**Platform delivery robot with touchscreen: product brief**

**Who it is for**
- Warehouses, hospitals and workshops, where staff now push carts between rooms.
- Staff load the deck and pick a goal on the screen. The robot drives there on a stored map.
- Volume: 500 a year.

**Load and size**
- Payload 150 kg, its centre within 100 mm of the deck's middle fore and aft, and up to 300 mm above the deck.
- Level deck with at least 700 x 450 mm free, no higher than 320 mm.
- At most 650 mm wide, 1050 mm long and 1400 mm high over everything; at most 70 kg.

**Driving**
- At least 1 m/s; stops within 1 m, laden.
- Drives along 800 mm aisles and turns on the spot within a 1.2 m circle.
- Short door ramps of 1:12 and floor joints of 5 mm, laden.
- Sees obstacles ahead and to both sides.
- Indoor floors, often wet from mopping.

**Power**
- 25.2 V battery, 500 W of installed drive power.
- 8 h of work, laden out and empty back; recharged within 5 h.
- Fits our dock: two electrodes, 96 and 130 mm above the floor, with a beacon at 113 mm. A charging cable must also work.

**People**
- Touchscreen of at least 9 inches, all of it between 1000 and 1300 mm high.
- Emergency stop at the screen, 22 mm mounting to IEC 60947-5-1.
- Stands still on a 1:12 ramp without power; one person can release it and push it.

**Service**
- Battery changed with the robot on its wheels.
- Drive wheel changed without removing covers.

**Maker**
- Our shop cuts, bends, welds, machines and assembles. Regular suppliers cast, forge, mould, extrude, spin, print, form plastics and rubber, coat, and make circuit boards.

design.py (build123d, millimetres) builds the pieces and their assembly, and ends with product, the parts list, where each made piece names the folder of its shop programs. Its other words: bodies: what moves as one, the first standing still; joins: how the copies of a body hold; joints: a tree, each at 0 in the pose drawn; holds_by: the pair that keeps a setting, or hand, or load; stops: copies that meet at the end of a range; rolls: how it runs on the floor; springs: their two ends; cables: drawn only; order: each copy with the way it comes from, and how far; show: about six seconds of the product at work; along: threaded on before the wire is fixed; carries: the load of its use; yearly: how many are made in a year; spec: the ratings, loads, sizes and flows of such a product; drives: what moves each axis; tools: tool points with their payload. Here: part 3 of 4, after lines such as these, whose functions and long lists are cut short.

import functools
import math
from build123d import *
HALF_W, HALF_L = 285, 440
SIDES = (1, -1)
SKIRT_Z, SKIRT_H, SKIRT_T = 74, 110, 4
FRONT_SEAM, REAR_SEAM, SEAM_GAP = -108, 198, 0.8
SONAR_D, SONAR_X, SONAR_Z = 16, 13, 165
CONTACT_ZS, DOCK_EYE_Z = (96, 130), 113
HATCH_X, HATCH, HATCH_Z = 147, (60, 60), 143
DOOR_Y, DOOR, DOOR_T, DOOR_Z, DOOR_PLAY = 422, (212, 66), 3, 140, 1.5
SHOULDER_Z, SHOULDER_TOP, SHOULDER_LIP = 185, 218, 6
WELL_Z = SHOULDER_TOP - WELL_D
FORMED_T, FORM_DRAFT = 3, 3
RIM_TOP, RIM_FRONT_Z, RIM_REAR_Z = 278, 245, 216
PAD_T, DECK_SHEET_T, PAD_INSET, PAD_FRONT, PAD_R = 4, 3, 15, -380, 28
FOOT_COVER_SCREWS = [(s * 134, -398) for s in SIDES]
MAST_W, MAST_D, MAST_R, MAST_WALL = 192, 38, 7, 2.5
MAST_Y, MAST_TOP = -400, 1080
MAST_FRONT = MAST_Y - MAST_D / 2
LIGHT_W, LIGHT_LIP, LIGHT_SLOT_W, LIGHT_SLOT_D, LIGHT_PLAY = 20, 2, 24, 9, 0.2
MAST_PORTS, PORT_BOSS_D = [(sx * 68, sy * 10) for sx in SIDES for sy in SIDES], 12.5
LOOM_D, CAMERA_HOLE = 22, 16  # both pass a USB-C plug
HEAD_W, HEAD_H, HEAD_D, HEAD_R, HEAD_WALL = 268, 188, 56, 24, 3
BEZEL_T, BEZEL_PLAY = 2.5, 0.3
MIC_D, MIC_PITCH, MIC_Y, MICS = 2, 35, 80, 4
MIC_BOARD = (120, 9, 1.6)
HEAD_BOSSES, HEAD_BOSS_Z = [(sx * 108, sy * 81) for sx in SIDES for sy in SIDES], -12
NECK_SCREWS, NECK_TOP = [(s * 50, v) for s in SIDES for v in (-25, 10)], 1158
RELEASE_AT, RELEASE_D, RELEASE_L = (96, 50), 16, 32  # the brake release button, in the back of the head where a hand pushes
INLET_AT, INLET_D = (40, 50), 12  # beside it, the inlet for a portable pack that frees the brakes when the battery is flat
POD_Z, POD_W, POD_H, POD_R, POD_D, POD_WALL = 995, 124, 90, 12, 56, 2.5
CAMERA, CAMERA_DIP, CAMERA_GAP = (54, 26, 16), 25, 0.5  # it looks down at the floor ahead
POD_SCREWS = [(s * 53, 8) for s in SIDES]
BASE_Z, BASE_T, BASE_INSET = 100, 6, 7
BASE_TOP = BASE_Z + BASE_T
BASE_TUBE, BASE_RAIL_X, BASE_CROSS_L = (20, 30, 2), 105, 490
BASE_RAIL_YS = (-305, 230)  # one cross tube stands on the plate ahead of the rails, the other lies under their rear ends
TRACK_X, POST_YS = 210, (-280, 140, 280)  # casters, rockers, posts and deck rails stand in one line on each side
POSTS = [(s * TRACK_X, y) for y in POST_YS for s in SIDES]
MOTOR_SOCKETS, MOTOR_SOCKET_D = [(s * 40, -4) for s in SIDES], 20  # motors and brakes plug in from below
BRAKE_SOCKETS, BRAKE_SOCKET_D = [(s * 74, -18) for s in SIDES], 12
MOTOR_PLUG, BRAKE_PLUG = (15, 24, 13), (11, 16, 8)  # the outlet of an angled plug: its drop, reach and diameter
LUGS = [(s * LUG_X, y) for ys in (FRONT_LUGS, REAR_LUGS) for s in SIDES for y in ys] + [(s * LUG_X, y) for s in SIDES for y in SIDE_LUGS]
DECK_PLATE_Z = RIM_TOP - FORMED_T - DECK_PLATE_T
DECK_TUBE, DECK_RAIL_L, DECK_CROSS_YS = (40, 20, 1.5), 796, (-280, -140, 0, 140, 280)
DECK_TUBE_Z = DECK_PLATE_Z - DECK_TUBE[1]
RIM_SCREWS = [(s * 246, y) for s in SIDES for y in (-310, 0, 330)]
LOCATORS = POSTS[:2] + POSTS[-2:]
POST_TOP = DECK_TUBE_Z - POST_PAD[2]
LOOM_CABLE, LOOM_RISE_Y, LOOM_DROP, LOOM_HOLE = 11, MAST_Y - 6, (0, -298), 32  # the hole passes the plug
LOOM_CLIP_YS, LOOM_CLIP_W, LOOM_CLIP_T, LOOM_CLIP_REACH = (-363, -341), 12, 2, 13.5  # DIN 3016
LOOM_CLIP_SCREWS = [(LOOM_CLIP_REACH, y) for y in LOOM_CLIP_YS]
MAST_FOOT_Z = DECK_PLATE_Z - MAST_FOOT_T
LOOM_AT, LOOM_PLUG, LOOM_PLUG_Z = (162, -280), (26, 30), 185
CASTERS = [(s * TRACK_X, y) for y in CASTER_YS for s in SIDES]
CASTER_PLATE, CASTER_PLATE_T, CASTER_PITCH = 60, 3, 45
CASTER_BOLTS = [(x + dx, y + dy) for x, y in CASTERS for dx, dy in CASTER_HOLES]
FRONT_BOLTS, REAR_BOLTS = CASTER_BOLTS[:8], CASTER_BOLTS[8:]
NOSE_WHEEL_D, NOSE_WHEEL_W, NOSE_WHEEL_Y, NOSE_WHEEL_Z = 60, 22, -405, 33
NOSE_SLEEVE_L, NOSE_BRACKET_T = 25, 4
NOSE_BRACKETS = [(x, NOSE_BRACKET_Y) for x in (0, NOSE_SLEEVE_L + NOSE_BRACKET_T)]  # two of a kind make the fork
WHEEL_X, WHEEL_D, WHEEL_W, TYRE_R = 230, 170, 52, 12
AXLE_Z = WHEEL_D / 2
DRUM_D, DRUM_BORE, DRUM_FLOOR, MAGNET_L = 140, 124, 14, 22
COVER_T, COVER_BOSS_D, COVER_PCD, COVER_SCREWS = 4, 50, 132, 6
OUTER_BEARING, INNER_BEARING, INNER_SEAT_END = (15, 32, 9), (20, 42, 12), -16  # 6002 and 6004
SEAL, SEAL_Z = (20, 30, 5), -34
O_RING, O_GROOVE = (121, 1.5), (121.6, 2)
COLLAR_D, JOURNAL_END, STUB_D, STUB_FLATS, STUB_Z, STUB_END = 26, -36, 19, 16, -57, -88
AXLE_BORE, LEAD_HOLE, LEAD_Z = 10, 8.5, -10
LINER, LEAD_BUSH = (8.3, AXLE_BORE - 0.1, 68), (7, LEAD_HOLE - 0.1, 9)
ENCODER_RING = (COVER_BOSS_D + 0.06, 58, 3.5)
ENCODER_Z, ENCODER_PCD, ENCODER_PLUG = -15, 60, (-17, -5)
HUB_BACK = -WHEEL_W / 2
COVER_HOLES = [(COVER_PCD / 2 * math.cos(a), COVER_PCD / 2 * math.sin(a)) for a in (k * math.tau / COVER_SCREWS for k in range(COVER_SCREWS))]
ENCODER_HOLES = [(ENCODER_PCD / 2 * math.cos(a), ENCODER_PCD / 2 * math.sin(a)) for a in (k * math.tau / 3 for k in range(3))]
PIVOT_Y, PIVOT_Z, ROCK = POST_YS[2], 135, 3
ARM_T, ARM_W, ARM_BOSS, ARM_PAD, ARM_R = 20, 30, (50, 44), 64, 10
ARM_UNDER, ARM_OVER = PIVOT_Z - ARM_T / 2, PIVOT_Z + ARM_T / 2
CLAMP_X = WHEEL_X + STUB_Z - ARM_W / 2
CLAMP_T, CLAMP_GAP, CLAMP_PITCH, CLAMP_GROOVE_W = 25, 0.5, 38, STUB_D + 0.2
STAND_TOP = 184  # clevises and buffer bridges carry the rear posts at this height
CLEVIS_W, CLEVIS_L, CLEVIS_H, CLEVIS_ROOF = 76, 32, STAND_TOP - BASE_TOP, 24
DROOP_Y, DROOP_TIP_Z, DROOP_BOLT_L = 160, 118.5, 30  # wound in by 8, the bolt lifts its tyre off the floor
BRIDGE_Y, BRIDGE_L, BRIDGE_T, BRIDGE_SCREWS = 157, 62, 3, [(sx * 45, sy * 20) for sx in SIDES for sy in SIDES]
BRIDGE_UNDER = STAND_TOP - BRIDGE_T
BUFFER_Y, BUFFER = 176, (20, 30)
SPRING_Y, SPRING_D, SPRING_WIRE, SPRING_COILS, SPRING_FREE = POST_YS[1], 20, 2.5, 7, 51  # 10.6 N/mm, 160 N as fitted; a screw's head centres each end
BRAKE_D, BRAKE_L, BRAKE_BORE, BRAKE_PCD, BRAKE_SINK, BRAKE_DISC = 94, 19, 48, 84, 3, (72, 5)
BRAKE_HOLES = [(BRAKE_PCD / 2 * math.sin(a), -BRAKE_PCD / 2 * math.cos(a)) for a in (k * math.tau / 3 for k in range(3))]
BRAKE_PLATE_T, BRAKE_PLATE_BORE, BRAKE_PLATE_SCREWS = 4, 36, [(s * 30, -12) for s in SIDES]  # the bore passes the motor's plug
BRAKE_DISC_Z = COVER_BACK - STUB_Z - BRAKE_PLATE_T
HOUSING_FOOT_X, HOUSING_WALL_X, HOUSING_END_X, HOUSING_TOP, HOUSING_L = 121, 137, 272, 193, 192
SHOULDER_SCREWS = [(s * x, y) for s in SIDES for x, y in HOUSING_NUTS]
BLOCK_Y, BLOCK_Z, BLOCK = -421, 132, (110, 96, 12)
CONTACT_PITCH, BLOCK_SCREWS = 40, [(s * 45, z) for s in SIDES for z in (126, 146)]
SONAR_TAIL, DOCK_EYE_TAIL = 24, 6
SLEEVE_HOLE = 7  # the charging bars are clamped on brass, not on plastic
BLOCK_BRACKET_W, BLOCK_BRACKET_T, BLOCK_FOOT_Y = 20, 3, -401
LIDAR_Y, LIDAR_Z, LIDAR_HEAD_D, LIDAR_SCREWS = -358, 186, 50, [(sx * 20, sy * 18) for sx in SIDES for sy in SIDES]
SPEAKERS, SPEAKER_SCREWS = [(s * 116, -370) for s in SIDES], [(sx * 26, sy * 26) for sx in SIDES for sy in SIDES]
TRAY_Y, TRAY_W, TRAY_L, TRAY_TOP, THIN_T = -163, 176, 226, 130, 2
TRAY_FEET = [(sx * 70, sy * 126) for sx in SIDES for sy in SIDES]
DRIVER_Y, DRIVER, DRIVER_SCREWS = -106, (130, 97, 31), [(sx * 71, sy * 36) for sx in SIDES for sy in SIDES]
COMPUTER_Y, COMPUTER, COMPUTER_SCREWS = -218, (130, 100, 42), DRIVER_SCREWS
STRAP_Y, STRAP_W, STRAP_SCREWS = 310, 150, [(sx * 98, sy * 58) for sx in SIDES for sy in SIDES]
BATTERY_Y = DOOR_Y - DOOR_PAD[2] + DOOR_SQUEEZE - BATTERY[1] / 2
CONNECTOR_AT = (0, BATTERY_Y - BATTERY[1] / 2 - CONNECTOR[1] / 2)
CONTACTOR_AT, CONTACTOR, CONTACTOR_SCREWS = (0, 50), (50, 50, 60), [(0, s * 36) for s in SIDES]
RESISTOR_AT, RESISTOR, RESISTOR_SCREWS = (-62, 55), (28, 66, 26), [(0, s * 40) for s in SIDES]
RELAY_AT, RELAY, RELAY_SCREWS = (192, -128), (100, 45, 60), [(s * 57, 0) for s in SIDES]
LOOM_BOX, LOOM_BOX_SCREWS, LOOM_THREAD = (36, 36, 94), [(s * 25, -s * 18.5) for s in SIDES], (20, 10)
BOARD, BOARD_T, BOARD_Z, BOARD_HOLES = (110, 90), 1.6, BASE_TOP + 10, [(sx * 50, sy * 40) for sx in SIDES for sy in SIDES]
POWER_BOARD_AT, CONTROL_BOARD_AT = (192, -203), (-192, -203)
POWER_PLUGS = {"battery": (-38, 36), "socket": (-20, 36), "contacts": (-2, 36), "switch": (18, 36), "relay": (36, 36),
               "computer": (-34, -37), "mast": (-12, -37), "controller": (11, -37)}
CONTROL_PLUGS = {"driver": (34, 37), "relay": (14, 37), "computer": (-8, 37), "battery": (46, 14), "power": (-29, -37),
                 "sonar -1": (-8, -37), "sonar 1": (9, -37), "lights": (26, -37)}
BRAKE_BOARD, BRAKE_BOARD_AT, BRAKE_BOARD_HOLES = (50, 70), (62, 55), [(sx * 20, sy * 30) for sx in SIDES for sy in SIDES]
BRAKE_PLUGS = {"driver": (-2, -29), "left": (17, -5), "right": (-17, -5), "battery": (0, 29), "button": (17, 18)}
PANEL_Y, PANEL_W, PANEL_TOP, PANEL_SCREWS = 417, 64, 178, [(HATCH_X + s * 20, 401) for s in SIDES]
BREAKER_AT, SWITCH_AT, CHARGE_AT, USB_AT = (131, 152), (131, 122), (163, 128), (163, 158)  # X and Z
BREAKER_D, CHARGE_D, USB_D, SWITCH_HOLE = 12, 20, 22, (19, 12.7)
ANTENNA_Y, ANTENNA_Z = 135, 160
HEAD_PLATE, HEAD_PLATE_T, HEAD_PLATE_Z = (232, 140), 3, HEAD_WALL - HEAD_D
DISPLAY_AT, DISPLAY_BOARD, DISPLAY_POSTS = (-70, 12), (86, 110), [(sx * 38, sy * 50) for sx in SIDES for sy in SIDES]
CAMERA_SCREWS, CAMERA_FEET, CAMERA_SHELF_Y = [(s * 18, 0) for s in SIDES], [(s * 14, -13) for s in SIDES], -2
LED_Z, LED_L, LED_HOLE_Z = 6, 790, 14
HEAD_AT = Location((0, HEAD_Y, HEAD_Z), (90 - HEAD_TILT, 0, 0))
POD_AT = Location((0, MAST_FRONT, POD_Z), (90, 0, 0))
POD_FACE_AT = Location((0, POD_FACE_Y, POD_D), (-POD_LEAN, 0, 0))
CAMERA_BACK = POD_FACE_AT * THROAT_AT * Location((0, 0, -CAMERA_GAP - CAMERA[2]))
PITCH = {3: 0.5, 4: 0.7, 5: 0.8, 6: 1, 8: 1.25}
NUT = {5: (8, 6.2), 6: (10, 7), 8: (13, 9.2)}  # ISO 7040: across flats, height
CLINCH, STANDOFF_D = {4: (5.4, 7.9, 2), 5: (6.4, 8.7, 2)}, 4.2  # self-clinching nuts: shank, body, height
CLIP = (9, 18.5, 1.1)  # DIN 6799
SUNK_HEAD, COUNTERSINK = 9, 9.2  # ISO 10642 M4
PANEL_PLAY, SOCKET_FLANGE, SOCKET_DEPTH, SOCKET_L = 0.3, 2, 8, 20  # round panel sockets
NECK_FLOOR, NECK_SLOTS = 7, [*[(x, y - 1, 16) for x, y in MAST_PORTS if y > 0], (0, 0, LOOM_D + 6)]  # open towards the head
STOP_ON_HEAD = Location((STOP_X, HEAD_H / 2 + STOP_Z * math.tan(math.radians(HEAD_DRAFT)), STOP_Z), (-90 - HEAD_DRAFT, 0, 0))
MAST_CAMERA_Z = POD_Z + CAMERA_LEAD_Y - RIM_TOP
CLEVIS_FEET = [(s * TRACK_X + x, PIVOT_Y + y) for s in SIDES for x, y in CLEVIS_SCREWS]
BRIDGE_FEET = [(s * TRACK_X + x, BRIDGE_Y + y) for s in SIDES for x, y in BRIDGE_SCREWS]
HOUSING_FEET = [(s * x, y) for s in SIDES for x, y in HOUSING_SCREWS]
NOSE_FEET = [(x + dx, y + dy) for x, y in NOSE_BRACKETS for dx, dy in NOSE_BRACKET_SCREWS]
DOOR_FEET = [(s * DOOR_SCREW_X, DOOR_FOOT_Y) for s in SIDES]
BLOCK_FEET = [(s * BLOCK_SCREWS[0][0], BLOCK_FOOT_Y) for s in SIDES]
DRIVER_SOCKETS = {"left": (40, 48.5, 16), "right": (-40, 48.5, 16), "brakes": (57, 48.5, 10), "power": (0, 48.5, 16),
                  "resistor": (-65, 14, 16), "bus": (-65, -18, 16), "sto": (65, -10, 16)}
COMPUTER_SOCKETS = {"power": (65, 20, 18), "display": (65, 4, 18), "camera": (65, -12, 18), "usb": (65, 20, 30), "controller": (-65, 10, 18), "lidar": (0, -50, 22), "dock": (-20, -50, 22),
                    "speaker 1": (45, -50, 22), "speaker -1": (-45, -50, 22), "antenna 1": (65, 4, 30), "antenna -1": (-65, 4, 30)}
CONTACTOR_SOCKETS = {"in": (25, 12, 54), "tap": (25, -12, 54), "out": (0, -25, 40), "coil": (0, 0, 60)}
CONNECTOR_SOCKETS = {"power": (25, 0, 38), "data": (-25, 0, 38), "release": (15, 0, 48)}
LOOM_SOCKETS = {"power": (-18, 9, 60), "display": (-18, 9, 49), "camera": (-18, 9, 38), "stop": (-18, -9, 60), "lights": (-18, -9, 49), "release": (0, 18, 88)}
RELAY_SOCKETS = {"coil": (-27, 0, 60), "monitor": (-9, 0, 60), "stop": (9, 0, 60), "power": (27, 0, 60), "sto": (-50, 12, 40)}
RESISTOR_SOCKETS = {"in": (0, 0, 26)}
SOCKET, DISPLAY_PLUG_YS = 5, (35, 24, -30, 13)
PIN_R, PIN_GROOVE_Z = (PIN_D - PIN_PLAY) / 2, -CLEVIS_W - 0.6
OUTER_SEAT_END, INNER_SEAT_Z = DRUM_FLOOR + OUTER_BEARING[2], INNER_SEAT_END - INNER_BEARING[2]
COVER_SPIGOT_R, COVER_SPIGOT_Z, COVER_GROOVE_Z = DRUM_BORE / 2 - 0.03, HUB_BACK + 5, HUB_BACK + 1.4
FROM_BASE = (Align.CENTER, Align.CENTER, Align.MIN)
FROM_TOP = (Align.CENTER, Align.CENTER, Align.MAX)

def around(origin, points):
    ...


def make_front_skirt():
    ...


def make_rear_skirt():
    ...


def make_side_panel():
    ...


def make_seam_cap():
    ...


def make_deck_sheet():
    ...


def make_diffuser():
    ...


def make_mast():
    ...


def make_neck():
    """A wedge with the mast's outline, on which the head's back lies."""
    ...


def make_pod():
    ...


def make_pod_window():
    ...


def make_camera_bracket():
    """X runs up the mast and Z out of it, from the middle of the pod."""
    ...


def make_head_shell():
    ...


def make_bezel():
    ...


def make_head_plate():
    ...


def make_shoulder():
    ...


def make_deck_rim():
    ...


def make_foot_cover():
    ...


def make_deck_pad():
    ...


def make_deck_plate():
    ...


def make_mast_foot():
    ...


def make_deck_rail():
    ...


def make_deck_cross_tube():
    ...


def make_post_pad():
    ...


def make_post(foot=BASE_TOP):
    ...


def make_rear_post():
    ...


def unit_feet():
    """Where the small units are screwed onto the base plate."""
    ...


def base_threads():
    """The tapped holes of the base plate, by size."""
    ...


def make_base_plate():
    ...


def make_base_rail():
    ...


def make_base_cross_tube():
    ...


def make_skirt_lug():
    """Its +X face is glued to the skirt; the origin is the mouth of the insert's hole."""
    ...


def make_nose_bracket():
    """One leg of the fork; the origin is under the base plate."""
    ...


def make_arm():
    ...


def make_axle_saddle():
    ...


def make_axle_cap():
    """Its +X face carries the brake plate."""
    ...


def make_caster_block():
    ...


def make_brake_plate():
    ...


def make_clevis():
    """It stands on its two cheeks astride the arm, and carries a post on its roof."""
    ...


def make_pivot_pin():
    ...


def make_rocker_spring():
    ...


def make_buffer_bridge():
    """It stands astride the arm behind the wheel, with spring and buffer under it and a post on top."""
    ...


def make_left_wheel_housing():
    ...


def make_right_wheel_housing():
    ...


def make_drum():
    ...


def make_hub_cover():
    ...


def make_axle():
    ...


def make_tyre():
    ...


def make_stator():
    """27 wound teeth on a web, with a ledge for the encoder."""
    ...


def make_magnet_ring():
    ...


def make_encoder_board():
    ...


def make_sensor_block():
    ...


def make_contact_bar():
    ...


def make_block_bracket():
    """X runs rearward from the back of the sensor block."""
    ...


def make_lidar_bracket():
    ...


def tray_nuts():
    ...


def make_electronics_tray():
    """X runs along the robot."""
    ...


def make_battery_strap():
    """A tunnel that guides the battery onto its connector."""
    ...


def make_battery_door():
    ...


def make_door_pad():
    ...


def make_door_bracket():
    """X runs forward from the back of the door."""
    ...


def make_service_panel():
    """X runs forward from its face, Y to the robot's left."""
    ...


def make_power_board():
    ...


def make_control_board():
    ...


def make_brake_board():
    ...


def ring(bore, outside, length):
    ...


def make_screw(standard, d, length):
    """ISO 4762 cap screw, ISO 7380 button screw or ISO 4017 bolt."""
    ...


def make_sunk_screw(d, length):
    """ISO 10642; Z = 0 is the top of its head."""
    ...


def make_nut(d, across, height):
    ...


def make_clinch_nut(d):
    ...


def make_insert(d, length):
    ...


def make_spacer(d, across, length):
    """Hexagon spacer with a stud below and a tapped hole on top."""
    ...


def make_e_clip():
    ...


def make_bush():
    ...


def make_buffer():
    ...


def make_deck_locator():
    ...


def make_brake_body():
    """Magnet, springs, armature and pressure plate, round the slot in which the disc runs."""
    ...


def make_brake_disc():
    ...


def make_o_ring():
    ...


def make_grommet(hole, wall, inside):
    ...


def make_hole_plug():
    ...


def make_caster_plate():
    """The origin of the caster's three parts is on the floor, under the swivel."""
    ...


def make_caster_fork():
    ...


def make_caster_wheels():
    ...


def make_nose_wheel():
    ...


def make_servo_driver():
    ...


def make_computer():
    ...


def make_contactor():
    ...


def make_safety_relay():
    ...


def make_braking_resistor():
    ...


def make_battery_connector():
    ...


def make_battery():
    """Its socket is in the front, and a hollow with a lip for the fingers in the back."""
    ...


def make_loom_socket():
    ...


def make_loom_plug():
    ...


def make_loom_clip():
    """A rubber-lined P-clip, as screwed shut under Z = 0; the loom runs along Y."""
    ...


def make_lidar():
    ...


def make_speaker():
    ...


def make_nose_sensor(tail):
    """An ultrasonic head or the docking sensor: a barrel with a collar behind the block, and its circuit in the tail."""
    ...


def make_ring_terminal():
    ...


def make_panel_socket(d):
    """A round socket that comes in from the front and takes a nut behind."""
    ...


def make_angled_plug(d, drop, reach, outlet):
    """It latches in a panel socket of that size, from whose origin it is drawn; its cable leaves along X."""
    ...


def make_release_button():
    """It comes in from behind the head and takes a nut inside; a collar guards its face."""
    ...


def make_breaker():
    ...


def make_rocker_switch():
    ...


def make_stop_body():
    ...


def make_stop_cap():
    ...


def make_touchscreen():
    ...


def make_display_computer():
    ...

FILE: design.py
def make_depth_camera():
    """Z = 0 is its back, with the socket in the middle."""
    with BuildPart() as camera:
        with BuildSketch():
            RectangleRounded(*CAMERA[:2], 5)
        extrude(amount=CAMERA[2])
        with Locations(*CAMERA_SCREWS):
            Cylinder(1.5, 6, align=FROM_BASE, mode=Mode.SUBTRACT)
        with Locations(*[(x, 0, CAMERA[2]) for x in (-13, -3, 13)]):
            Cylinder(3, 1, align=FROM_TOP, mode=Mode.SUBTRACT)
    return camera.part


def make_slab(length, width, thickness):
    """A light strip, a flat antenna or the row of microphones."""
    with BuildPart() as slab:
        Box(length, width, thickness, align=FROM_BASE)
    return slab.part


# ---------------------------------------------------------------- Assembly

UP, DOWN, FORWARD, REARWARD, QUARTER = (0, 0, 0), (180, 0, 0), (90, 0, 0), (-90, 0, 0), (0, 0, 90)
HUBS = [Location((s * WHEEL_X, 0, AXLE_Z), (0, 90 * s, 0)) for s in SIDES]
PIVOTS = [Location((s * TRACK_X, PIVOT_Y, PIVOT_Z)) for s in SIDES]
BRAKES = [Plane((s * (WHEEL_X + STUB_Z), 0, AXLE_Z), x_dir=(0, s, 0), z_dir=(s, 0, 0)).location for s in SIDES]
CASTERS_AT = [Location((x, y, 0), (0, 0, 180 * (y < 0))) for x, y in CASTERS]
NOSE_WHEEL_AT = Location((0, NOSE_WHEEL_Y, NOSE_WHEEL_Z), (0, 90, 0))
STOP_AT = HEAD_AT * STOP_ON_HEAD
CAMERA_AT = POD_AT * CAMERA_BACK
DISPLAY_Z = HEAD_PLATE_Z + 10
BUFFERS, CLAMPS = [(s * TRACK_X, BUFFER_Y) for s in SIDES], [(s * CLAMP_X, 0) for s in SIDES]
CONTACT_SCREWS = [(s * CONTACT_PITCH / 2, z) for z in CONTACT_ZS for s in SIDES]
WASHER_T = 0.8
SPRINGS = [(s * TRACK_X, SPRING_Y) for s in SIDES]
MOTOR_PLUGS_AT = [Location((x, y, BASE_Z), (180, 0, 180 * (x < 0))) for x, y in MOTOR_SOCKETS]
BRAKE_PLUGS_AT = [Location((x, y, BASE_Z), (180, 0, 90)) for x, y in BRAKE_SOCKETS]
LOOM_PLUG_AT = Location((LOOM_AT[0] - LOOM_BOX[0] / 2, LOOM_AT[1], LOOM_PLUG_Z), (0, -90, 0))
RELEASE_ON = HEAD_AT * Location((*RELEASE_AT, -HEAD_D), DOWN)
INLET_ON = HEAD_AT * Location((*INLET_AT, -HEAD_D), DOWN)


def on_level(points, z, turn=UP):
    return [Location((x, y, z), turn) for x, y in points]


def on_hubs(z, points=((0, 0),), turn=UP):
    return [hub * at for hub in HUBS for at in on_level(points, z, turn)]


def on_brakes(z, points=((0, 0),)):
    return [plate * at for plate in BRAKES for at in on_level(points, z)]


def on_head(points, z, turn=UP):
    return [HEAD_AT * at for at in on_level(points, z, turn)]


def on_panel(at, behind=0):
    return Location((at[0], PANEL_Y - behind, at[1]), REARWARD)


def copies(piece, places):
    return [place * piece for place in places]


if __name__ == "__main__":
    cap_screw, button_screw = functools.partial(make_screw, "ISO4762"), functools.partial(make_screw, "ISO7380")
    assembly = Compound(children=[
        Location((0, 0, BASE_Z)) * make_base_plate(),  # Base plate-1
        *copies(make_base_rail(), on_level([(s * BASE_RAIL_X, sum(BASE_RAIL_YS) / 2) for s in SIDES], BASE_TOP)),  # Base rail
        Location((0, BASE_RAIL_YS[0] - BASE_TUBE[0] / 2, BASE_TOP), QUARTER) * make_base_cross_tube(),  # Base cross tube-1
        Location((0, BASE_RAIL_YS[1], BASE_Z - BASE_TUBE[0] / 2), (90, 0, 90)) * make_base_cross_tube(),  # Base cross tube-2
        *copies(make_caster_plate(), CASTERS_AT),  # Caster plate
        *copies(make_caster_fork(), CASTERS_AT),  # Caster fork
        *copies(make_caster_wheels(), CASTERS_AT),  # Caster wheels
        *copies(button_screw(6, 20), on_level(FRONT_BOLTS, BASE_TOP)),  # Caster screw
        *copies(make_caster_block(), on_level(CASTERS[2:], BASE_Z)),  # Caster block
        *copies(cap_screw(6, 60), on_level(REAR_BOLTS, ARM_OVER)),  # Rear caster screw

        *copies(make_nut(6, *NUT[6]), on_level(CASTER_BOLTS, BASE_Z - CASTER_PLATE_T, DOWN)),  # Caster nut
        *copies(make_nose_bracket(), on_level(NOSE_BRACKETS, BASE_Z)),  # Nose bracket
        *copies(make_clinch_nut(5), on_level(NOSE_FEET, BASE_Z - NOSE_BRACKET_T, DOWN)),  # Nose clinch nut
        *copies(button_screw(5, 16), on_level(NOSE_FEET, BASE_TOP)),  # Nose bracket screw
        NOSE_WHEEL_AT * make_nose_wheel(),  # Nose wheel-1
        NOSE_WHEEL_AT * Location((0, 0, -NOSE_SLEEVE_L / 2)) * ring(8.2, 12, NOSE_SLEEVE_L),  # Nose wheel sleeve-1
        NOSE_WHEEL_AT * Location((0, 0, NOSE_SLEEVE_L / 2 + NOSE_BRACKET_T)) * button_screw(8, 45),  # Nose wheel bolt-1
        NOSE_WHEEL_AT * Location((0, 0, -NOSE_SLEEVE_L / 2 - NOSE_BRACKET_T), DOWN) * make_nut(8, *NUT[8]),  # Nose wheel nut-1

        *copies(make_axle(), HUBS),  # Axle
        *copies(ring(*LINER), on_hubs(STUB_END)),  # Axle liner
        *copies(ring(*LEAD_BUSH), on_hubs(LEAD_Z, [(-AXLE_BORE / 2, 0)], (0, -90, 0))),  # Lead bush
        *copies(make_stator(), HUBS),  # Stator
        *copies(make_encoder_board(), on_hubs(ENCODER_Z)),  # Encoder board
        *copies(button_screw(3, 6), on_hubs(ENCODER_Z, ENCODER_HOLES, DOWN)),  # Encoder screw
        *copies(make_drum(), HUBS),  # Drum
        *copies(make_tyre(), HUBS),  # Tyre
        *copies(make_magnet_ring(), on_hubs(-MAGNET_L / 2)),  # Magnet ring
        *copies(make_hub_cover(), HUBS),  # Hub cover
        *copies(ring(*ENCODER_RING), on_hubs(COVER_SPIGOT_Z)),  # Encoder ring
        *copies(make_o_ring(), on_hubs(COVER_GROOVE_Z + O_GROOVE[1] / 2)),  # Cover O-ring
        *copies(ring(*SEAL), on_hubs(SEAL_Z)),  # Axle seal
        *copies(button_screw(4, 12), on_hubs(HUB_BACK - COVER_T, COVER_HOLES, DOWN)),  # Hub cover screw
        *copies(ring(OUTER_BEARING[0], 20.4, OUTER_BEARING[2]), on_hubs(DRUM_FLOOR)),  # Drum bearing inner
        *copies(ring(20.5, *OUTER_BEARING[1:]), on_hubs(DRUM_FLOOR)),  # Drum bearing outer
        *copies(ring(INNER_BEARING[0], 27, INNER_BEARING[2]), on_hubs(INNER_SEAT_Z)),  # Cover bearing inner
        *copies(ring(27.1, *INNER_BEARING[1:]), on_hubs(INNER_SEAT_Z)),  # Cover bearing outer
        *copies(make_brake_plate(), BRAKES),  # Brake plate
        *copies(make_sunk_screw(4, 16), on_brakes(BRAKE_PLATE_T - (COUNTERSINK - SUNK_HEAD) / 2, BRAKE_PLATE_SCREWS)),  # Brake plate screw
        *copies(make_brake_body(), on_brakes(BRAKE_PLATE_T)),  # Brake body
        *copies(make_brake_disc(), on_brakes(BRAKE_PLATE_T + BRAKE_DISC_Z)),  # Brake disc
        *copies(cap_screw(4, 20), on_brakes(BRAKE_PLATE_T + BRAKE_L - BRAKE_SINK, BRAKE_HOLES)),  # Brake screw

        *copies(make_arm(), [at * Location((0, 0, 0), (0, 90 - 90 * s, 0)) for at, s in zip(PIVOTS, SIDES)]),  # Arm
        *copies(make_axle_saddle(), on_level(CLAMPS, AXLE_Z, DOWN)),  # Axle saddle
        *copies(make_axle_cap(), [Location((x, y, AXLE_Z - CLAMP_GAP), (0, 0, 180 * (x < 0))) for x, y in CLAMPS]),  # Axle cap
        *copies(cap_screw(8, 80), on_level([(x, k * CLAMP_PITCH / 2) for x, _ in CLAMPS for k in SIDES], AXLE_Z - CLAMP_GAP - CLAMP_T, DOWN)),  # Axle cap screw
        *copies(make_bush(), [at * Location((k * ARM_BOSS[0] / 2, 0, 0), (0, 90 * k, 0)) for at in PIVOTS for k in SIDES]),  # Pivot bush
        *copies(make_clevis(), on_level(POSTS[4:], BASE_TOP)),  # Clevis
        *copies(make_pivot_pin(), [at * Location((CLEVIS_W / 2, 0, 0), (0, 90, 0)) for at in PIVOTS]),  # Pivot pin
        *copies(make_e_clip(), [at * Location((CLEVIS_W / 2 + PIN_GROOVE_Z - CLIP[2], 0, 0), (0, 90, 0)) for at in PIVOTS]),  # Pivot clip
        *copies(cap_screw(5, 20), on_level(CLEVIS_FEET, BASE_Z, DOWN)),  # Clevis screw
        *copies(make_screw("ISO4017", 6, DROOP_BOLT_L), on_level(base_threads()[6], DROOP_TIP_Z - DROOP_BOLT_L, DOWN)),  # Droop bolt
        *copies(make_nut(6, 10, 3), on_level(base_threads()[6], BASE_Z, DOWN)),  # Droop lock nut
        *copies(make_rocker_spring(), on_level(SPRINGS, ARM_OVER)),  # Rocker spring
        *copies(cap_screw(8, 16), on_level(SPRINGS, ARM_OVER)),  # Spring screw
        *copies(make_buffer_bridge(), on_level([(s * TRACK_X, BRIDGE_Y) for s in SIDES], BASE_TOP)),  # Buffer bridge
        *copies(button_screw(5, 10), on_level(BRIDGE_FEET, BASE_TOP + BRIDGE_T)),  # Bridge screw
        *copies(make_buffer(), on_level(BUFFERS, BRIDGE_UNDER)),  # Bump buffer
        *copies(button_screw(6, 10), on_level(BUFFERS, STAND_TOP)),  # Buffer screw
        Location((0, 0, BASE_TOP)) * make_left_wheel_housing(),  # Left wheel housing-1
        Location((0, 0, BASE_TOP)) * make_right_wheel_housing(),  # Right wheel housing-1
        *copies(button_screw(4, 8), on_level(HOUSING_FEET, BASE_TOP + THIN_T)),  # Housing screw
        *copies(make_clinch_nut(4), on_level(SHOULDER_SCREWS, HOUSING_TOP - THIN_T, DOWN)),  # Housing clinch nut
        *copies(make_spacer(4, 7, WELL_Z - FORMED_T - HOUSING_TOP), on_level(SHOULDER_SCREWS, HOUSING_TOP)),  # Shoulder spacer
        *copies(make_panel_socket(MOTOR_SOCKET_D), MOTOR_PLUGS_AT),  # Motor socket
        *copies(make_nut(MOTOR_SOCKET_D, 24, 3), on_level(MOTOR_SOCKETS, BASE_TOP)),  # Motor socket nut
        *copies(make_angled_plug(MOTOR_SOCKET_D, *MOTOR_PLUG), MOTOR_PLUGS_AT),  # Motor plug
        *copies(make_panel_socket(BRAKE_SOCKET_D), BRAKE_PLUGS_AT),  # Brake socket
        *copies(make_nut(BRAKE_SOCKET_D, 15, 2.5), on_level(BRAKE_SOCKETS, BASE_TOP)),  # Brake socket nut
        *copies(make_angled_plug(BRAKE_SOCKET_D, *BRAKE_PLUG), BRAKE_PLUGS_AT),  # Brake plug

        Location((0, BATTERY_Y, BASE_TOP)) * make_battery(),  # Battery-1
        Location((*CONNECTOR_AT, BASE_TOP)) * make_battery_connector(),  # Battery connector-1
        Location((0, STRAP_Y, BASE_TOP)) * make_battery_strap(),  # Battery strap-1
        *copies(button_screw(4, 8), on_level(around((0, STRAP_Y), STRAP_SCREWS), BASE_TOP + THIN_T)),  # Battery screw
        *copies(make_door_bracket(), on_level([(x, DOOR_Y) for x, _ in DOOR_FEET], BASE_TOP, (0, 0, -90))),  # Door bracket
        *copies(make_clinch_nut(4), [Location((x, DOOR_Y - BLOCK_BRACKET_T, DOOR_Z), FORWARD) for x, _ in DOOR_FEET]),  # Door clinch nut
        *copies(button_screw(4, 10), on_level(DOOR_FEET, BASE_TOP + BLOCK_BRACKET_T)),  # Door foot screw
        Location((0, DOOR_Y, DOOR_Z), REARWARD) * make_battery_door(),  # Battery door-1
        Location((0, DOOR_Y, DOOR_Z), FORWARD) * make_door_pad(),  # Door pad-1
        *copies(button_screw(4, 10), [Location((x, DOOR_Y + DOOR_T, DOOR_Z), REARWARD) for x, _ in DOOR_FEET]),  # Door screw
        Location((0, TRAY_Y, BASE_TOP), QUARTER) * make_electronics_tray(),  # Electronics tray-1
        *copies(make_clinch_nut(4), on_level(tray_nuts(), TRAY_TOP - THIN_T, DOWN)),  # Tray clinch nut
        *copies(button_screw(4, 8), on_level(around((0, TRAY_Y), TRAY_FEET), BASE_TOP + THIN_T)),  # Tray screw
        Location((0, DRIVER_Y, TRAY_TOP)) * make_servo_driver(),  # Servo driver-1
        Location((0, COMPUTER_Y, TRAY_TOP)) * make_computer(),  # Navigation computer-1
        *copies(button_screw(4, 8), on_level(tray_nuts(), TRAY_TOP + THIN_T)),  # Unit screw
        Location((*CONTACTOR_AT, BASE_TOP)) * make_contactor(),  # Contactor-1
        Location((*RESISTOR_AT, BASE_TOP)) * make_braking_resistor(),  # Braking resistor-1
        Location((*RELAY_AT, BASE_TOP)) * make_safety_relay(),  # Safety relay-1
        Location((*LOOM_AT, BASE_TOP)) * make_loom_socket(),  # Loom socket-1
        LOOM_PLUG_AT * make_loom_plug(),  # Loom plug-1
        *copies(make_speaker(), on_level(SPEAKERS, BASE_TOP)),  # Speaker
        Location((0, LIDAR_Y, BASE_TOP)) * make_lidar_bracket(),  # Lidar bracket-1
        Location((0, LIDAR_Y, LIDAR_Z)) * make_lidar(),  # Lidar-1
        *copies(button_screw(3, 6), on_level(around((0, LIDAR_Y), LIDAR_SCREWS), LIDAR_Z - THIN_T, DOWN)),  # Lidar screw
        Location((HATCH_X, PANEL_Y, BASE_TOP), (0, 0, -90)) * make_service_panel(),  # Service panel-1
        *copies(make_clinch_nut(4), on_level(PANEL_SCREWS, BASE_TOP + THIN_T)),  # Panel clinch nut
        *copies(button_screw(4, 12), on_level(PANEL_SCREWS, BASE_Z, DOWN)),  # Panel screw
        on_panel(BREAKER_AT) * make_breaker(),  # Breaker-1
        on_panel(BREAKER_AT) * make_nut(BREAKER_D, 15, 2.5),  # Breaker nut-1
        on_panel(SWITCH_AT) * make_rocker_switch(),  # Power switch-1
        on_panel(CHARGE_AT) * make_panel_socket(CHARGE_D),  # Charging socket-1
        on_panel(CHARGE_AT, THIN_T + 3) * make_nut(CHARGE_D, 24, 3),  # Charging socket nut-1
        on_panel(USB_AT) * make_panel_socket(USB_D),  # USB socket-1
        on_panel(USB_AT, THIN_T + 3) * make_nut(USB_D, 26, 3),  # USB socket nut-1
        *copies(button_screw(4, 8), on_level(unit_feet(), BASE_TOP + THIN_T)),  # Base screw
        *copies(make_spacer(3, 5.5, BOARD_Z - BASE_TOP), on_level(base_threads()[3], BASE_TOP)),  # Board spacer
        Location((*POWER_BOARD_AT, BOARD_Z)) * make_power_board(),  # Power board-1
        Location((*CONTROL_BOARD_AT, BOARD_Z)) * make_control_board(),  # Control board-1
        Location((*BRAKE_BOARD_AT, BOARD_Z)) * make_brake_board(),  # Brake board-1
        *copies(button_screw(3, 6), on_level(base_threads()[3], BOARD_Z + BOARD_T)),  # Board screw

        Location((0, BLOCK_Y, BLOCK_Z), FORWARD) * make_sensor_block(),  # Sensor block-1
        *copies(make_nose_sensor(SONAR_TAIL), [Location((s * SONAR_X, BLOCK_Y, SONAR_Z), FORWARD) for s in SIDES]),  # Ultrasonic head
        Location((0, BLOCK_Y, DOCK_EYE_Z), FORWARD) * make_nose_sensor(DOCK_EYE_TAIL),  # Docking sensor-1
        *copies(make_contact_bar(), [Location((0, BLOCK_Y - BLOCK[2], z), FORWARD) for z in CONTACT_ZS]),  # Contact bar
        *copies(ring(4.3, SLEEVE_HOLE - 0.1, BLOCK[2]), [Location((x, BLOCK_Y, z), FORWARD) for x, z in CONTACT_SCREWS]),  # Contact sleeve
        *copies(make_ring_terminal(), [Location((x, BLOCK_Y, z), REARWARD) for x, z in CONTACT_SCREWS if x < 0]),  # Ring terminal
        *copies(ring(4.3, 9, WASHER_T), [Location((x, BLOCK_Y, z), REARWARD) for x, z in CONTACT_SCREWS if x > 0]),  # Contact washer
        *copies(cap_screw(4, 20), [Location((x, BLOCK_Y + WASHER_T, z), REARWARD) for x, z in CONTACT_SCREWS]),  # Contact screw
        *copies(make_block_bracket(), on_level([(x, BLOCK_Y) for x, y in BLOCK_FEET], BASE_TOP, QUARTER)),  # Block bracket
        *copies(button_screw(4, 12), [Location((x, BLOCK_Y + BLOCK_BRACKET_T, z), REARWARD) for x, z in BLOCK_SCREWS]),  # Block screw
        *copies(button_screw(4, 10), on_level(BLOCK_FEET, BASE_TOP + BLOCK_BRACKET_T)),  # Block foot screw

        *copies(make_post(), on_level(POSTS[:2], BASE_TOP)),  # Post
        *copies(button_screw(8, 20), on_level(POSTS[:2], BASE_Z, DOWN)),  # Post foot screw
        *copies(make_rear_post(), on_level(POSTS[2:], STAND_TOP)),  # Rear post
        *copies(button_screw(8, 35), on_level(POSTS[4:], STAND_TOP - CLEVIS_ROOF, DOWN)),  # Clevis post screw
        *copies(cap_screw(8, 16), on_level(SPRINGS, BRIDGE_UNDER, DOWN)),  # Bridge post screw
        Location((0, 0, SHOULDER_Z)) * make_shoulder(),  # Shoulder-1
        *copies(button_screw(4, 10), on_level(SHOULDER_SCREWS, WELL_Z)),  # Shoulder screw
        Location((*LOOM_DROP, WELL_Z - FORMED_T)) * make_grommet(LOOM_HOLE, FORMED_T, LOOM_CABLE + 4),  # Shoulder grommet-1
        Location((0, 0, SKIRT_Z)) * make_front_skirt(),  # Front skirt-1
        Location((0, 0, SKIRT_Z), (0, 0, 180)) * make_rear_skirt(),  # Rear skirt-1
        *copies(make_side_panel(), [Location((s * (HALF_W - SKIRT_T), (FRONT_SEAM + REAR_SEAM) / 2, SKIRT_Z + SKIRT_H / 2), (0, 90 * s, 0)) for s in SIDES]),  # Side panel
        *copies(make_seam_cap(), [Location((s * (HALF_W - SKIRT_T), y, SKIRT_Z + SKIRT_H / 2), (0, 90 * s, 0)) for s in SIDES for y in (FRONT_SEAM, REAR_SEAM)]),  # Seam cap
        *copies(make_slab(16, 60, 1.5), [Location((s * (HALF_W - SKIRT_T), ANTENNA_Y, ANTENNA_Z), (0, -90 * s, 0)) for s in SIDES]),  # Antenna
        *copies(make_skirt_lug(), [Location((x, y, BASE_TOP), (0, 0, 180 * (x < 0))) for x, y in LUGS]),  # Skirt lug
        *copies(make_insert(4, 8), on_level(LUGS, BASE_TOP, DOWN)),  # Lug insert
        *copies(button_screw(4, 16), on_level(LUGS, BASE_Z, DOWN)),  # Skirt screw

        *copies(make_deck_rail(), on_level([(s * TRACK_X, 0) for s in SIDES], DECK_TUBE_Z)),  # Deck rail
        *copies(make_deck_cross_tube(), on_level([(0, y) for y in DECK_CROSS_YS], DECK_TUBE_Z, QUARTER)),  # Deck cross tube
        *copies(make_post_pad(), on_level(POSTS, POST_TOP)),  # Post pad
        Location((0, 0, MAST_FOOT_Z)) * make_mast_foot(),  # Mast foot-1
        Location((0, 0, DECK_PLATE_Z)) * make_deck_plate(),  # Deck plate-1
        *copies(make_clinch_nut(4), on_level(RIM_SCREWS, DECK_PLATE_Z, DOWN)),  # Deck clinch nut
        *copies(ring(8.4, 16, 1.6), on_level(POSTS, DECK_TUBE_Z + DECK_TUBE[2])),  # Post washer
        *copies(cap_screw(8, 20), on_level(POSTS, DECK_TUBE_Z + DECK_TUBE[2] + 1.6)),  # Post head screw
        Location((0, 0, RIM_TOP)) * make_deck_rim(),  # Deck rim-1
        *copies(button_screw(4, 8), on_level(RIM_SCREWS, RIM_TOP)),  # Rim screw
        Location((0, 0, RIM_TOP - FORMED_T)) * make_foot_cover(),  # Foot cover-1
        *copies(button_screw(4, 12), on_level(FOOT_COVER_SCREWS, RIM_TOP)),  # Foot cover screw
        Location((0, 0, RIM_TOP)) * make_deck_pad(),  # Deck pad-1
        Location((0, 0, RIM_TOP + PAD_T)) * make_deck_sheet(),  # Deck sheet-1
        *copies(make_deck_locator(), on_level(LOCATORS, RIM_TOP + PAD_T)),  # Deck locator

        Location((0, MAST_Y, DECK_PLATE_Z)) * make_grommet(LOOM_D, RIM_TOP - DECK_PLATE_Z, LOOM_D - 3),  # Loom bush-1
        *copies(make_loom_clip(), on_level([(0, y) for y in LOOM_CLIP_YS], MAST_FOOT_Z)),  # Loom clip
        *copies(button_screw(4, 8), on_level(LOOM_CLIP_SCREWS, MAST_FOOT_Z - LOOM_CLIP_T, DOWN)),  # Loom clip screw
        Location((0, MAST_Y, RIM_TOP)) * make_mast(),  # Mast-1
        *copies(cap_screw(8, 30), on_level(around((0, MAST_Y), MAST_PORTS), MAST_FOOT_Z, DOWN)),  # Mast bolt
        *copies(make_slab(LED_L, 10, 2), [Location((s * (MAST_W / 2 - LIGHT_SLOT_D), MAST_Y, RIM_TOP + LED_Z + LED_L / 2), (0, 90 * s, 0)) for s in SIDES]),  # Light strip
        *copies(make_diffuser(), [Location((s * MAST_W / 2, MAST_Y, RIM_TOP), (0, 0, 90 - 90 * s)) for s in SIDES]),  # Diffuser
        Location((0, MAST_Y, MAST_TOP)) * make_neck(),  # Neck-1
        *copies(cap_screw(8, 25), on_level(around((0, MAST_Y), MAST_PORTS), MAST_TOP + NECK_FLOOR)),  # Neck bolt
        Location((0, MAST_Y, MAST_TOP)) * make_grommet(LOOM_D, NECK_FLOOR, LOOM_CABLE),  # Loom grip-1
        Location((0, MAST_FRONT + MAST_WALL, RIM_TOP + MAST_CAMERA_Z), FORWARD) * make_grommet(CAMERA_HOLE, MAST_WALL, 6),  # Mast grommet-1
        POD_AT * make_pod(),  # Pod-1
        POD_AT * POD_FACE_AT * make_pod_window(),  # Pod window-1
        CAMERA_AT * make_depth_camera(),  # Depth camera-1
        POD_AT * Location((0, 0, 0), QUARTER) * make_camera_bracket(),  # Camera bracket-1
        *copies(button_screw(3, 6), [CAMERA_AT * at for at in on_level(CAMERA_SCREWS, -THIN_T, DOWN)]),  # Camera screw
        *copies(button_screw(3, 6), [POD_AT * at for at in on_level(CAMERA_FEET, THIN_T)]),  # Camera foot screw
        *copies(make_insert(4, 8), [POD_AT * at for at in on_level(POD_SCREWS, 0, DOWN)]),  # Pod insert
        *copies(cap_screw(4, 10), [POD_AT * at for at in on_level(POD_SCREWS, -MAST_WALL, DOWN)]),  # Pod screw
        *copies(make_hole_plug(), [POD_AT * at for at in on_level(POD_SCREWS, -MAST_D, DOWN)]),  # Hole plug

        HEAD_AT * make_head_shell(),  # Head shell-1
        HEAD_AT * Location((0, 0, HEAD_PLATE_Z)) * make_head_plate(),  # Head plate-1
        *copies(ring(3, STANDOFF_D, DISPLAY_Z - HEAD_PLATE_Z), on_head(around(DISPLAY_AT, DISPLAY_POSTS), HEAD_PLATE_Z)),  # Display standoff
        *copies(button_screw(5, 16), on_head(NECK_SCREWS, HEAD_PLATE_Z + HEAD_PLATE_T)),  # Head screw
        HEAD_AT * Location((*DISPLAY_AT, DISPLAY_Z)) * make_display_computer(),  # Display computer-1
        *copies(button_screw(3, 6), on_head(around(DISPLAY_AT, DISPLAY_POSTS), DISPLAY_Z + BOARD_T)),  # Display screw
        STOP_AT * make_stop_body(),  # Stop button body-1
        STOP_AT * make_stop_cap(),  # Stop button cap-1
        STOP_AT * Location((0, 0, -HEAD_WALL), DOWN) * make_nut(22, 26, 5),  # Stop button nut-1
        RELEASE_ON * make_release_button(),  # Brake release button-1
        HEAD_AT * Location((*RELEASE_AT, HEAD_PLATE_Z + HEAD_PLATE_T)) * make_nut(RELEASE_D, 19, 3),  # Brake release nut-1
        INLET_ON * make_panel_socket(INLET_D),  # Release inlet-1
        HEAD_AT * Location((*INLET_AT, HEAD_PLATE_Z + HEAD_PLATE_T)) * make_nut(INLET_D, 15, 2.5),  # Release inlet nut-1
        HEAD_AT * make_bezel(),  # Bezel-1
        HEAD_AT * make_touchscreen(),  # Touchscreen-1
        HEAD_AT * Location((0, MIC_Y, -BEZEL_T), DOWN) * make_slab(*MIC_BOARD),  # Microphone array-1
        *copies(make_insert(3, 5), on_head(HEAD_BOSSES, HEAD_BOSS_Z, DOWN)),  # Bezel insert
        *copies(cap_screw(3, 8), on_head(HEAD_BOSSES, HEAD_BOSS_Z - 2.5, DOWN)),  # Bezel screw
    ])


# ---------------------------------------------------------------- Product

def each(name, count, first=1):
    return [f"{name}-{k}" for k in range(first, first + count)]


def of_side(k, *names):
    """The copies that belong to drive k (1 is the left one); a name with a count has several on each side."""
    counted = [n if isinstance(n, tuple) else (n, 1) for n in names]
    return [copy for name, count in counted for copy in each(name, count, (k - 1) * count + 1)]


def made(folder, material, finish):
    return {"folder": folder, "material": material, "finish": finish}


def unit(name, finish, grams, **more):
    return {"bought": name, "finish": finish, "grams": grams, **more}


def thread(male, d, start, end, pitch=None, at=(0, 0)):
    return {"male": male, "d": d, "pitch": pitch or PITCH[d], "from": [*at, start], "to": [*at, end]}


def point(place, *xyz):
    return list((place * Location(xyz)).position)


def way(place, *xyz):
    return list((place * Location(xyz)).position - place.position)


def put(names, direction=None, travel=60, **more):
    step = {"put": [names] if isinstance(names, str) else names, **more}
    return {**step, "from": list(direction), "travel": travel} if direction else step


def group(name, *steps):
    return {"group": name, "steps": list(steps)}


def lead(d, finish, *corners, body="chassis"):
    """A cable along straight runs between its corners, bent at a little over three diameters."""
    spots, radius, through = [Vector(c) for c in corners], 3.3 * d, []
    runs = [(b - a).normalized() for a, b in zip(spots, spots[1:])]
    marks = [(spots[0], runs[0])]
    for corner, before, after in zip(spots[1:], runs, runs[1:]):
        cut = max(radius * math.tan(math.radians(before.get_angle(after)) / 2), radius / 3)
        marks += [(corner - before * cut, before), (corner + after * cut, after)]
    for spot, run in [*marks, (spots[-1], runs[-1])]:
        through.append([body, [round(v, 2) for v in spot], [round(v, 3) for v in run]])
    return {"d": d, "finish": finish, "through": through}


def socket(origin, z, place):
    """Where a cable meets the plug of a boxed unit, on the face that the socket stands on."""
    x, y, up = place
    return Vector(origin[0] + x, origin[1] + y, z + up)


X, Y, Z = Vector(1, 0, 0), Vector(0, 1, 0), Vector(0, 0, 1)
BLACK, RED, GREY, BLUE = "black rubber", "#b02018 plastic", "#77797c plastic", "#2a5caa plastic"
driver = {k: socket((0, DRIVER_Y), TRAY_TOP, v) for k, v in DRIVER_SOCKETS.items()}
computer = {k: socket((0, COMPUTER_Y), TRAY_TOP, v) for k, v in COMPUTER_SOCKETS.items()}
contactor = {k: socket(CONTACTOR_AT, BASE_TOP, v) for k, v in CONTACTOR_SOCKETS.items()}
connector = {k: socket(CONNECTOR_AT, BASE_TOP, v) for k, v in CONNECTOR_SOCKETS.items()}
loom = {k: socket(LOOM_AT, BASE_TOP, v) for k, v in LOOM_SOCKETS.items()}

relay = {k: socket(RELAY_AT, BASE_TOP, v) + (-X if k == "sto" else Z) * SOCKET for k, v in RELAY_SOCKETS.items()}
power = {k: socket(POWER_BOARD_AT, BOARD_Z, (*v, BOARD_T)) for k, v in POWER_PLUGS.items()}
control = {k: socket(CONTROL_BOARD_AT, BOARD_Z, (*v, BOARD_T)) for k, v in CONTROL_PLUGS.items()}
brake = {k: socket(BRAKE_BOARD_AT, BOARD_Z, (*v, BOARD_T)) for k, v in BRAKE_PLUGS.items()}
BREAKER_BACK, SOCKET_BACK, LOOM_END = PANEL_Y - THIN_T - 32, PANEL_Y - SOCKET_L, MAST_TOP + 20
LIGHTS_BRANCH, CAMERA_BRANCH = Vector(0, LOOM_RISE_Y, 320), Vector(0, MAST_Y, POD_Z)  # where their leads leave the loom's sleeve


def down_to(plug, z):
    """The last two corners of a cable that drops onto an upright plug from a height."""
    return [(plug.X, plug.Y, z), plug]


def up_from(plug, z):
    return down_to(plug, z)[::-1]


def across(plug, x, z=None):
    """The first two corners of a cable that leaves a socket sideways."""
    return [plug + X * math.copysign(SOCKET, x - plug.X), (x, plug.Y, z or plug.Z)]


def into(plug, x):
    """The last two corners of a cable that enters a socket sideways."""
    return across(plug, x)[::-1]


def from_panel(at, back, run):
    """The first two corners of a cable that leaves a part of the service panel."""
    return [(at[0], back, at[1]), (at[0], back - run, at[1])]


def out_of_loom(dx, dy, top):
    """The first two corners of a cable that leaves the loom's sleeve upward."""
    return [(dx, MAST_Y + dy, LOOM_END), (dx, MAST_Y + dy, top)]


def display_plug(k, x=DISPLAY_AT[0] + DISPLAY_BOARD[0] / 2, z=DISPLAY_Z + BOARD_T + SOCKET):
    return point(HEAD_AT, x, DISPLAY_AT[1] + DISPLAY_PLUG_YS[k], z)


def into_display(dx, dy, k):
    return [*out_of_loom(dx, dy, display_plug(k)[2]), display_plug(k)]


def motor_cable(k, s):
    """The hybrid cable with its three phases and its encoder lead inside the hub, and the brake's cable: each to its plug under the base, and on from its socket."""
    side, hub, motor_at, brake_at, sag = ("left", "right")[k - 1], HUBS[k - 1], MOTOR_PLUGS_AT[k - 1], BRAKE_PLUGS_AT[k - 1], 74
    plug, arm, sheath_end = driver[side], f"{side} arm", LEAD_Z - 12
    slack = {"d": 8, "finish": BLACK, "through": [*[[arm, point(hub, 0, 0, z), [-s, 0, 0]] for z in (sheath_end, STUB_END - 2)], ["chassis", [s * 102, -2, sag], [-s, 0, 0]],
                                                  ["chassis", point(motor_at, MOTOR_PLUG[1], 0, MOTOR_PLUG[0]), [-s, 0, 0]]]}
    feed = lead(7, BLACK, *up_from(Vector(point(motor_at, 0, 0, -SOCKET_L)), plug.Z), plug + Y * SOCKET)
    phases = [lead(2.4, RED, *[point(hub, *p) for p in ((dx, dy, sheath_end), (dx, dy, LEAD_Z + dx), (-26, dy, LEAD_Z + dx))], body=arm) for dx, dy in ((1.5, 1.25), (1.5, -1.25), (-0.9, 1.25))]
    encoder = lead(2, GREY, *[point(hub, *p) for p in ((-0.9, -1.25, sheath_end), (-0.9, -1.25, LEAD_Z - 0.9), (-16, -1.25, LEAD_Z - 0.9), (-22, -4, ENCODER_Z + 4))], body=arm)
    coil_x, clear_y = s * (WHEEL_X + STUB_Z + BRAKE_PLATE_T + 7), -BRAKE_D / 2 - 17
    coil = lead(4, BLACK, (coil_x, -BRAKE_D / 2, AXLE_Z), (coil_x, clear_y, AXLE_Z), (s * 150, clear_y, AXLE_Z - 5), body=arm)
    outlet, height = Vector(point(brake_at, BRAKE_PLUG[1], 0, BRAKE_PLUG[0])), 146 if s > 0 else 176
    coil["through"] += lead(4, BLACK, (s * 105, clear_y - 8, sag + 4), (outlet.X, clear_y, outlet.Z), outlet)["through"]
    coil_feed = lead(4, BLACK, *up_from(Vector(point(brake_at, 0, 0, -SOCKET_L)), height), *down_to(brake[side], height))
    return [slack, feed, *phases, encoder, coil, coil_feed]


def contact_lead(colour, dx, *corners):
    plug = power["contacts"] + X * dx
    return lead(3.5, colour, *corners, (24 + 2 * dx, -345, 141), (24 + 2 * dx, -286 - 2 * dx, 141), (86 + 2 * dx, -286 - 2 * dx, 141), (86 + 2 * dx, -187 - dx, 141), (135, -187 - dx, 141), *down_to(plug, 158 + 2 * dx))


TERMINAL_X, TERMINAL_Y = 13 - CONTACT_PITCH / 2, BLOCK_Y + 2.25

# Rails. 25.2 V, 30 A: battery - its connector - breaker, which pulls out to isolate - contactor - servo driver (2 x 4 mm2);
#   from the contactor's live stud to the power board (2 x 4 mm2, 12 A of charge behind a 15 A fuse).
#   25.2 V, 5 A, fused and switched by the power switch: the two converters, and safety relay - contactor coil.
#   25.2 V, 1.5 A, from the battery's connector ahead of the breaker, fused on the brake board: the brake release.
#   12 V, 3 A: navigation computer with lidar, camera and speakers (2 A). A second 12 V, 3 A: display computer and light strips (1.4 A),
#   and from it 5 V, 0.5 A: control board and ultrasonic heads.
# Each hub motor (10 A rated, 30 A peak, 3 x 1.5 mm2) and its encoder: one channel of the servo driver, by one hybrid cable through the axle and a plug under the base.
# Each brake (24 V, 0.4 A, closed without current): by its own plug to the brake board, where diodes join a brake output of the driver and the release. Braking resistor: the driver's chopper.
# Brake release button: while it is held, one contact feeds both brakes, whatever stop button, switch, breaker and driver do, and two open the stop circuit, so the drives are dead.
#   The robot shuts down with 50 Wh left for it, and a charger at the socket feeds it too. With a flat battery, a portable 24 V pack feeds the same contact at the inlet beside the button:
#   a diode in the inlet's cable keeps its pins dead, one on the brake board keeps the current out of the battery, and minus returns in the button's sheath.
#   On a level floor the droop bolts can also lift the tyres, and it rolls on its casters.
# Control board: CAN to the driver and to the battery's gauge, a plug for each ultrasonic head, and inputs that tell of a charger at socket or bars, which bars driving.
# Lidar, docking sensor, depth camera, speakers, antennas, USB socket: navigation computer. Touchscreen and microphones: display computer.
# Stop button: two closed contacts to the safety relay, which at once opens both STO channels of the driver, and with them the brake outputs, and drops the contactor.
#   It resets only if the contactor's mirror contact, in the coil's cable, has closed. The driver's soft start spares the contacts.
# Charging bars: through the dock relay of the power board, dead until docked. Charging socket: through its ideal diode.
# The mast's loom is made up in one braided sleeve with its plugs, and drawn up through mast and neck from below. It hangs in the grip in the neck, is clamped by two clips
#   under the mast's foot, 20 above the beam, and drops through the shoulder in the lidar's blind rear. Its slack lies under the shoulder, before the loom plug.
# Each line is one sheath with all its cores; at breaker and contactor only plus is switched, and minus runs past
CABLES = [
    lead(10, RED, *across(connector["power"], BREAKER_AT[0]), (BREAKER_AT[0], BREAKER_BACK, connector["power"].Z)),
    lead(10, RED, (BREAKER_AT[0], BREAKER_BACK, contactor["in"].Z), (BREAKER_AT[0], 340, contactor["in"].Z), *into(contactor["in"], 124)),
    lead(10, RED, contactor["out"] - Y * SOCKET, driver["power"] + Y * SOCKET),
    lead(10, RED, *across(contactor["tap"], 86), (86, power["battery"].Y, contactor["tap"].Z), *down_to(power["battery"], contactor["tap"].Z)),
    lead(6, BLACK, *from_panel(CHARGE_AT, SOCKET_BACK, 32), (148, 320, 172), (120, 130, 172), (120, power["socket"].Y, 172), *down_to(power["socket"], 172)),
    lead(4, BLACK, *from_panel(SWITCH_AT, PANEL_Y - 17, 24), (114, 340, SWITCH_AT[1]), (114, 300, 180), (114, power["switch"].Y, 180), *down_to(power["switch"], 180)),
    lead(4, BLUE, *from_panel(USB_AT, SOCKET_BACK, 25), (150, 330, 186), (108, 130, 186), (108, -160, 186), *into(computer["usb"], 108)),
    lead(3, RED, *up_from(power["relay"], 190), *down_to(relay["power"], 190)),
    lead(4, BLACK, *up_from(relay["coil"], 193), (CONTACTOR_AT[0], relay["coil"].Y, 193), *down_to(contactor["coil"] + Z * SOCKET, 193)),
    lead(4, "#d8b400 plastic", relay["sto"], driver["sto"] + X * SOCKET),
    lead(3, GREY, *up_from(relay["monitor"], 199), (control["relay"].X, relay["monitor"].Y, 199), *down_to(control["relay"], 199)),
    lead(4, BLACK, *across(driver["resistor"], -92), (-92, RESISTOR_AT[1], 156), *down_to(socket(RESISTOR_AT, BASE_TOP + SOCKET, RESISTOR_SOCKETS["in"]), 156)),
    lead(3, GREY, *across(driver["bus"], -128), (-128, control["driver"].Y, 146), *down_to(control["driver"], 146)),
    lead(3, GREY, *across(connector["data"], -122), (-122, 60, 166), (-122, control["battery"].Y, 166), *down_to(control["battery"], 166)),
    lead(3, GREY, *across(computer["controller"], control["computer"].X), *down_to(control["computer"], 148)),
    lead(4, RED, *across(computer["power"], 126), (126, power["computer"].Y, 148), *down_to(power["computer"], 148)),
    lead(5, RED, *up_from(power["controller"], 188), *down_to(control["power"], 188)),
    *[lead(3, GREY, *up_from(control[f"sonar {s}"], SONAR_Z), (-150 + 6 * s, -312 + 2.5 * s, SONAR_Z), (s * SONAR_X, -312 + 2.5 * s, SONAR_Z), (s * SONAR_X, BLOCK_Y + SONAR_TAIL, SONAR_Z)) for s in SIDES],
    lead(4, BLUE, computer["lidar"] - Y * SOCKET, (0, -318, 152), (0, -318, LIDAR_Z + 12), (0, LIDAR_Y + 26, LIDAR_Z + 12)),
    lead(3, GREY, computer["dock"] - Y * SOCKET, (-20, -345, 152), (0, -385, DOCK_EYE_Z), (0, BLOCK_Y + DOCK_EYE_TAIL, DOCK_EYE_Z)),
    *[lead(3, BLACK, computer[f"speaker {s}"] - Y * SOCKET, (s * 45, -299, 152), (x, -299, 152), *down_to(Vector(x, y, BASE_TOP + 28), 152)) for s, (x, y) in zip(SIDES, SPEAKERS)],
    *[lead(2, BLACK, *across(computer[f"antenna {s}"], s * 86), (s * 86, -214, 206), (s * 144, -214, 206), (s * 144, 112, 206), (s * 254, 112, 206),
           (s * 254, 112, ANTENNA_Z), (s * (HALF_W - SKIRT_T - 1.5), 112, ANTENNA_Z)) for s in SIDES],
    contact_lead(RED, -2.1, (TERMINAL_X, TERMINAL_Y, CONTACT_ZS[1]), (6, TERMINAL_Y, CONTACT_ZS[1]), (6, -385, CONTACT_ZS[1])),
    contact_lead(BLACK, 2.1, (TERMINAL_X, TERMINAL_Y, CONTACT_ZS[0]), (12.5, TERMINAL_Y, CONTACT_ZS[0]), (12.5, TERMINAL_Y, 121), (12.5, -385, 121)),
    *[cable for k, s in enumerate(SIDES, 1) for cable in motor_cable(k, s)],
    lead(4, RED, *up_from(power["mast"], loom["power"].Z), (122, power["mast"].Y, loom["power"].Z), *into(loom["power"], 122)),
    lead(4, BLUE, *across(computer["display"], 114), *into(loom["display"], 114)),
    lead(4, BLUE, *across(computer["camera"], 104), *into(loom["camera"], 104)),
    lead(4, "#d8b400 plastic", *up_from(relay["stop"], 199), (108, -232, 199), *into(loom["stop"], 108)),
    lead(4, GREY, *up_from(control["lights"], 180), (-130, -281, 180), (-60, -281, 164), (60, -281, 164), *into(loom["lights"], 90)),
    lead(4, BLACK, driver["brakes"] + Y * SOCKET, *down_to(brake["driver"], driver["brakes"].Z)),
    lead(4, RED, *up_from(connector["release"] + Z * SOCKET, 180), *down_to(brake["battery"], 180)),
    lead(3, RED, *up_from(brake["button"], 206), (79, -110, 206), (130, -150, 199), (loom["release"].X, -190, loom["release"].Z), loom["release"] + Y * SOCKET),
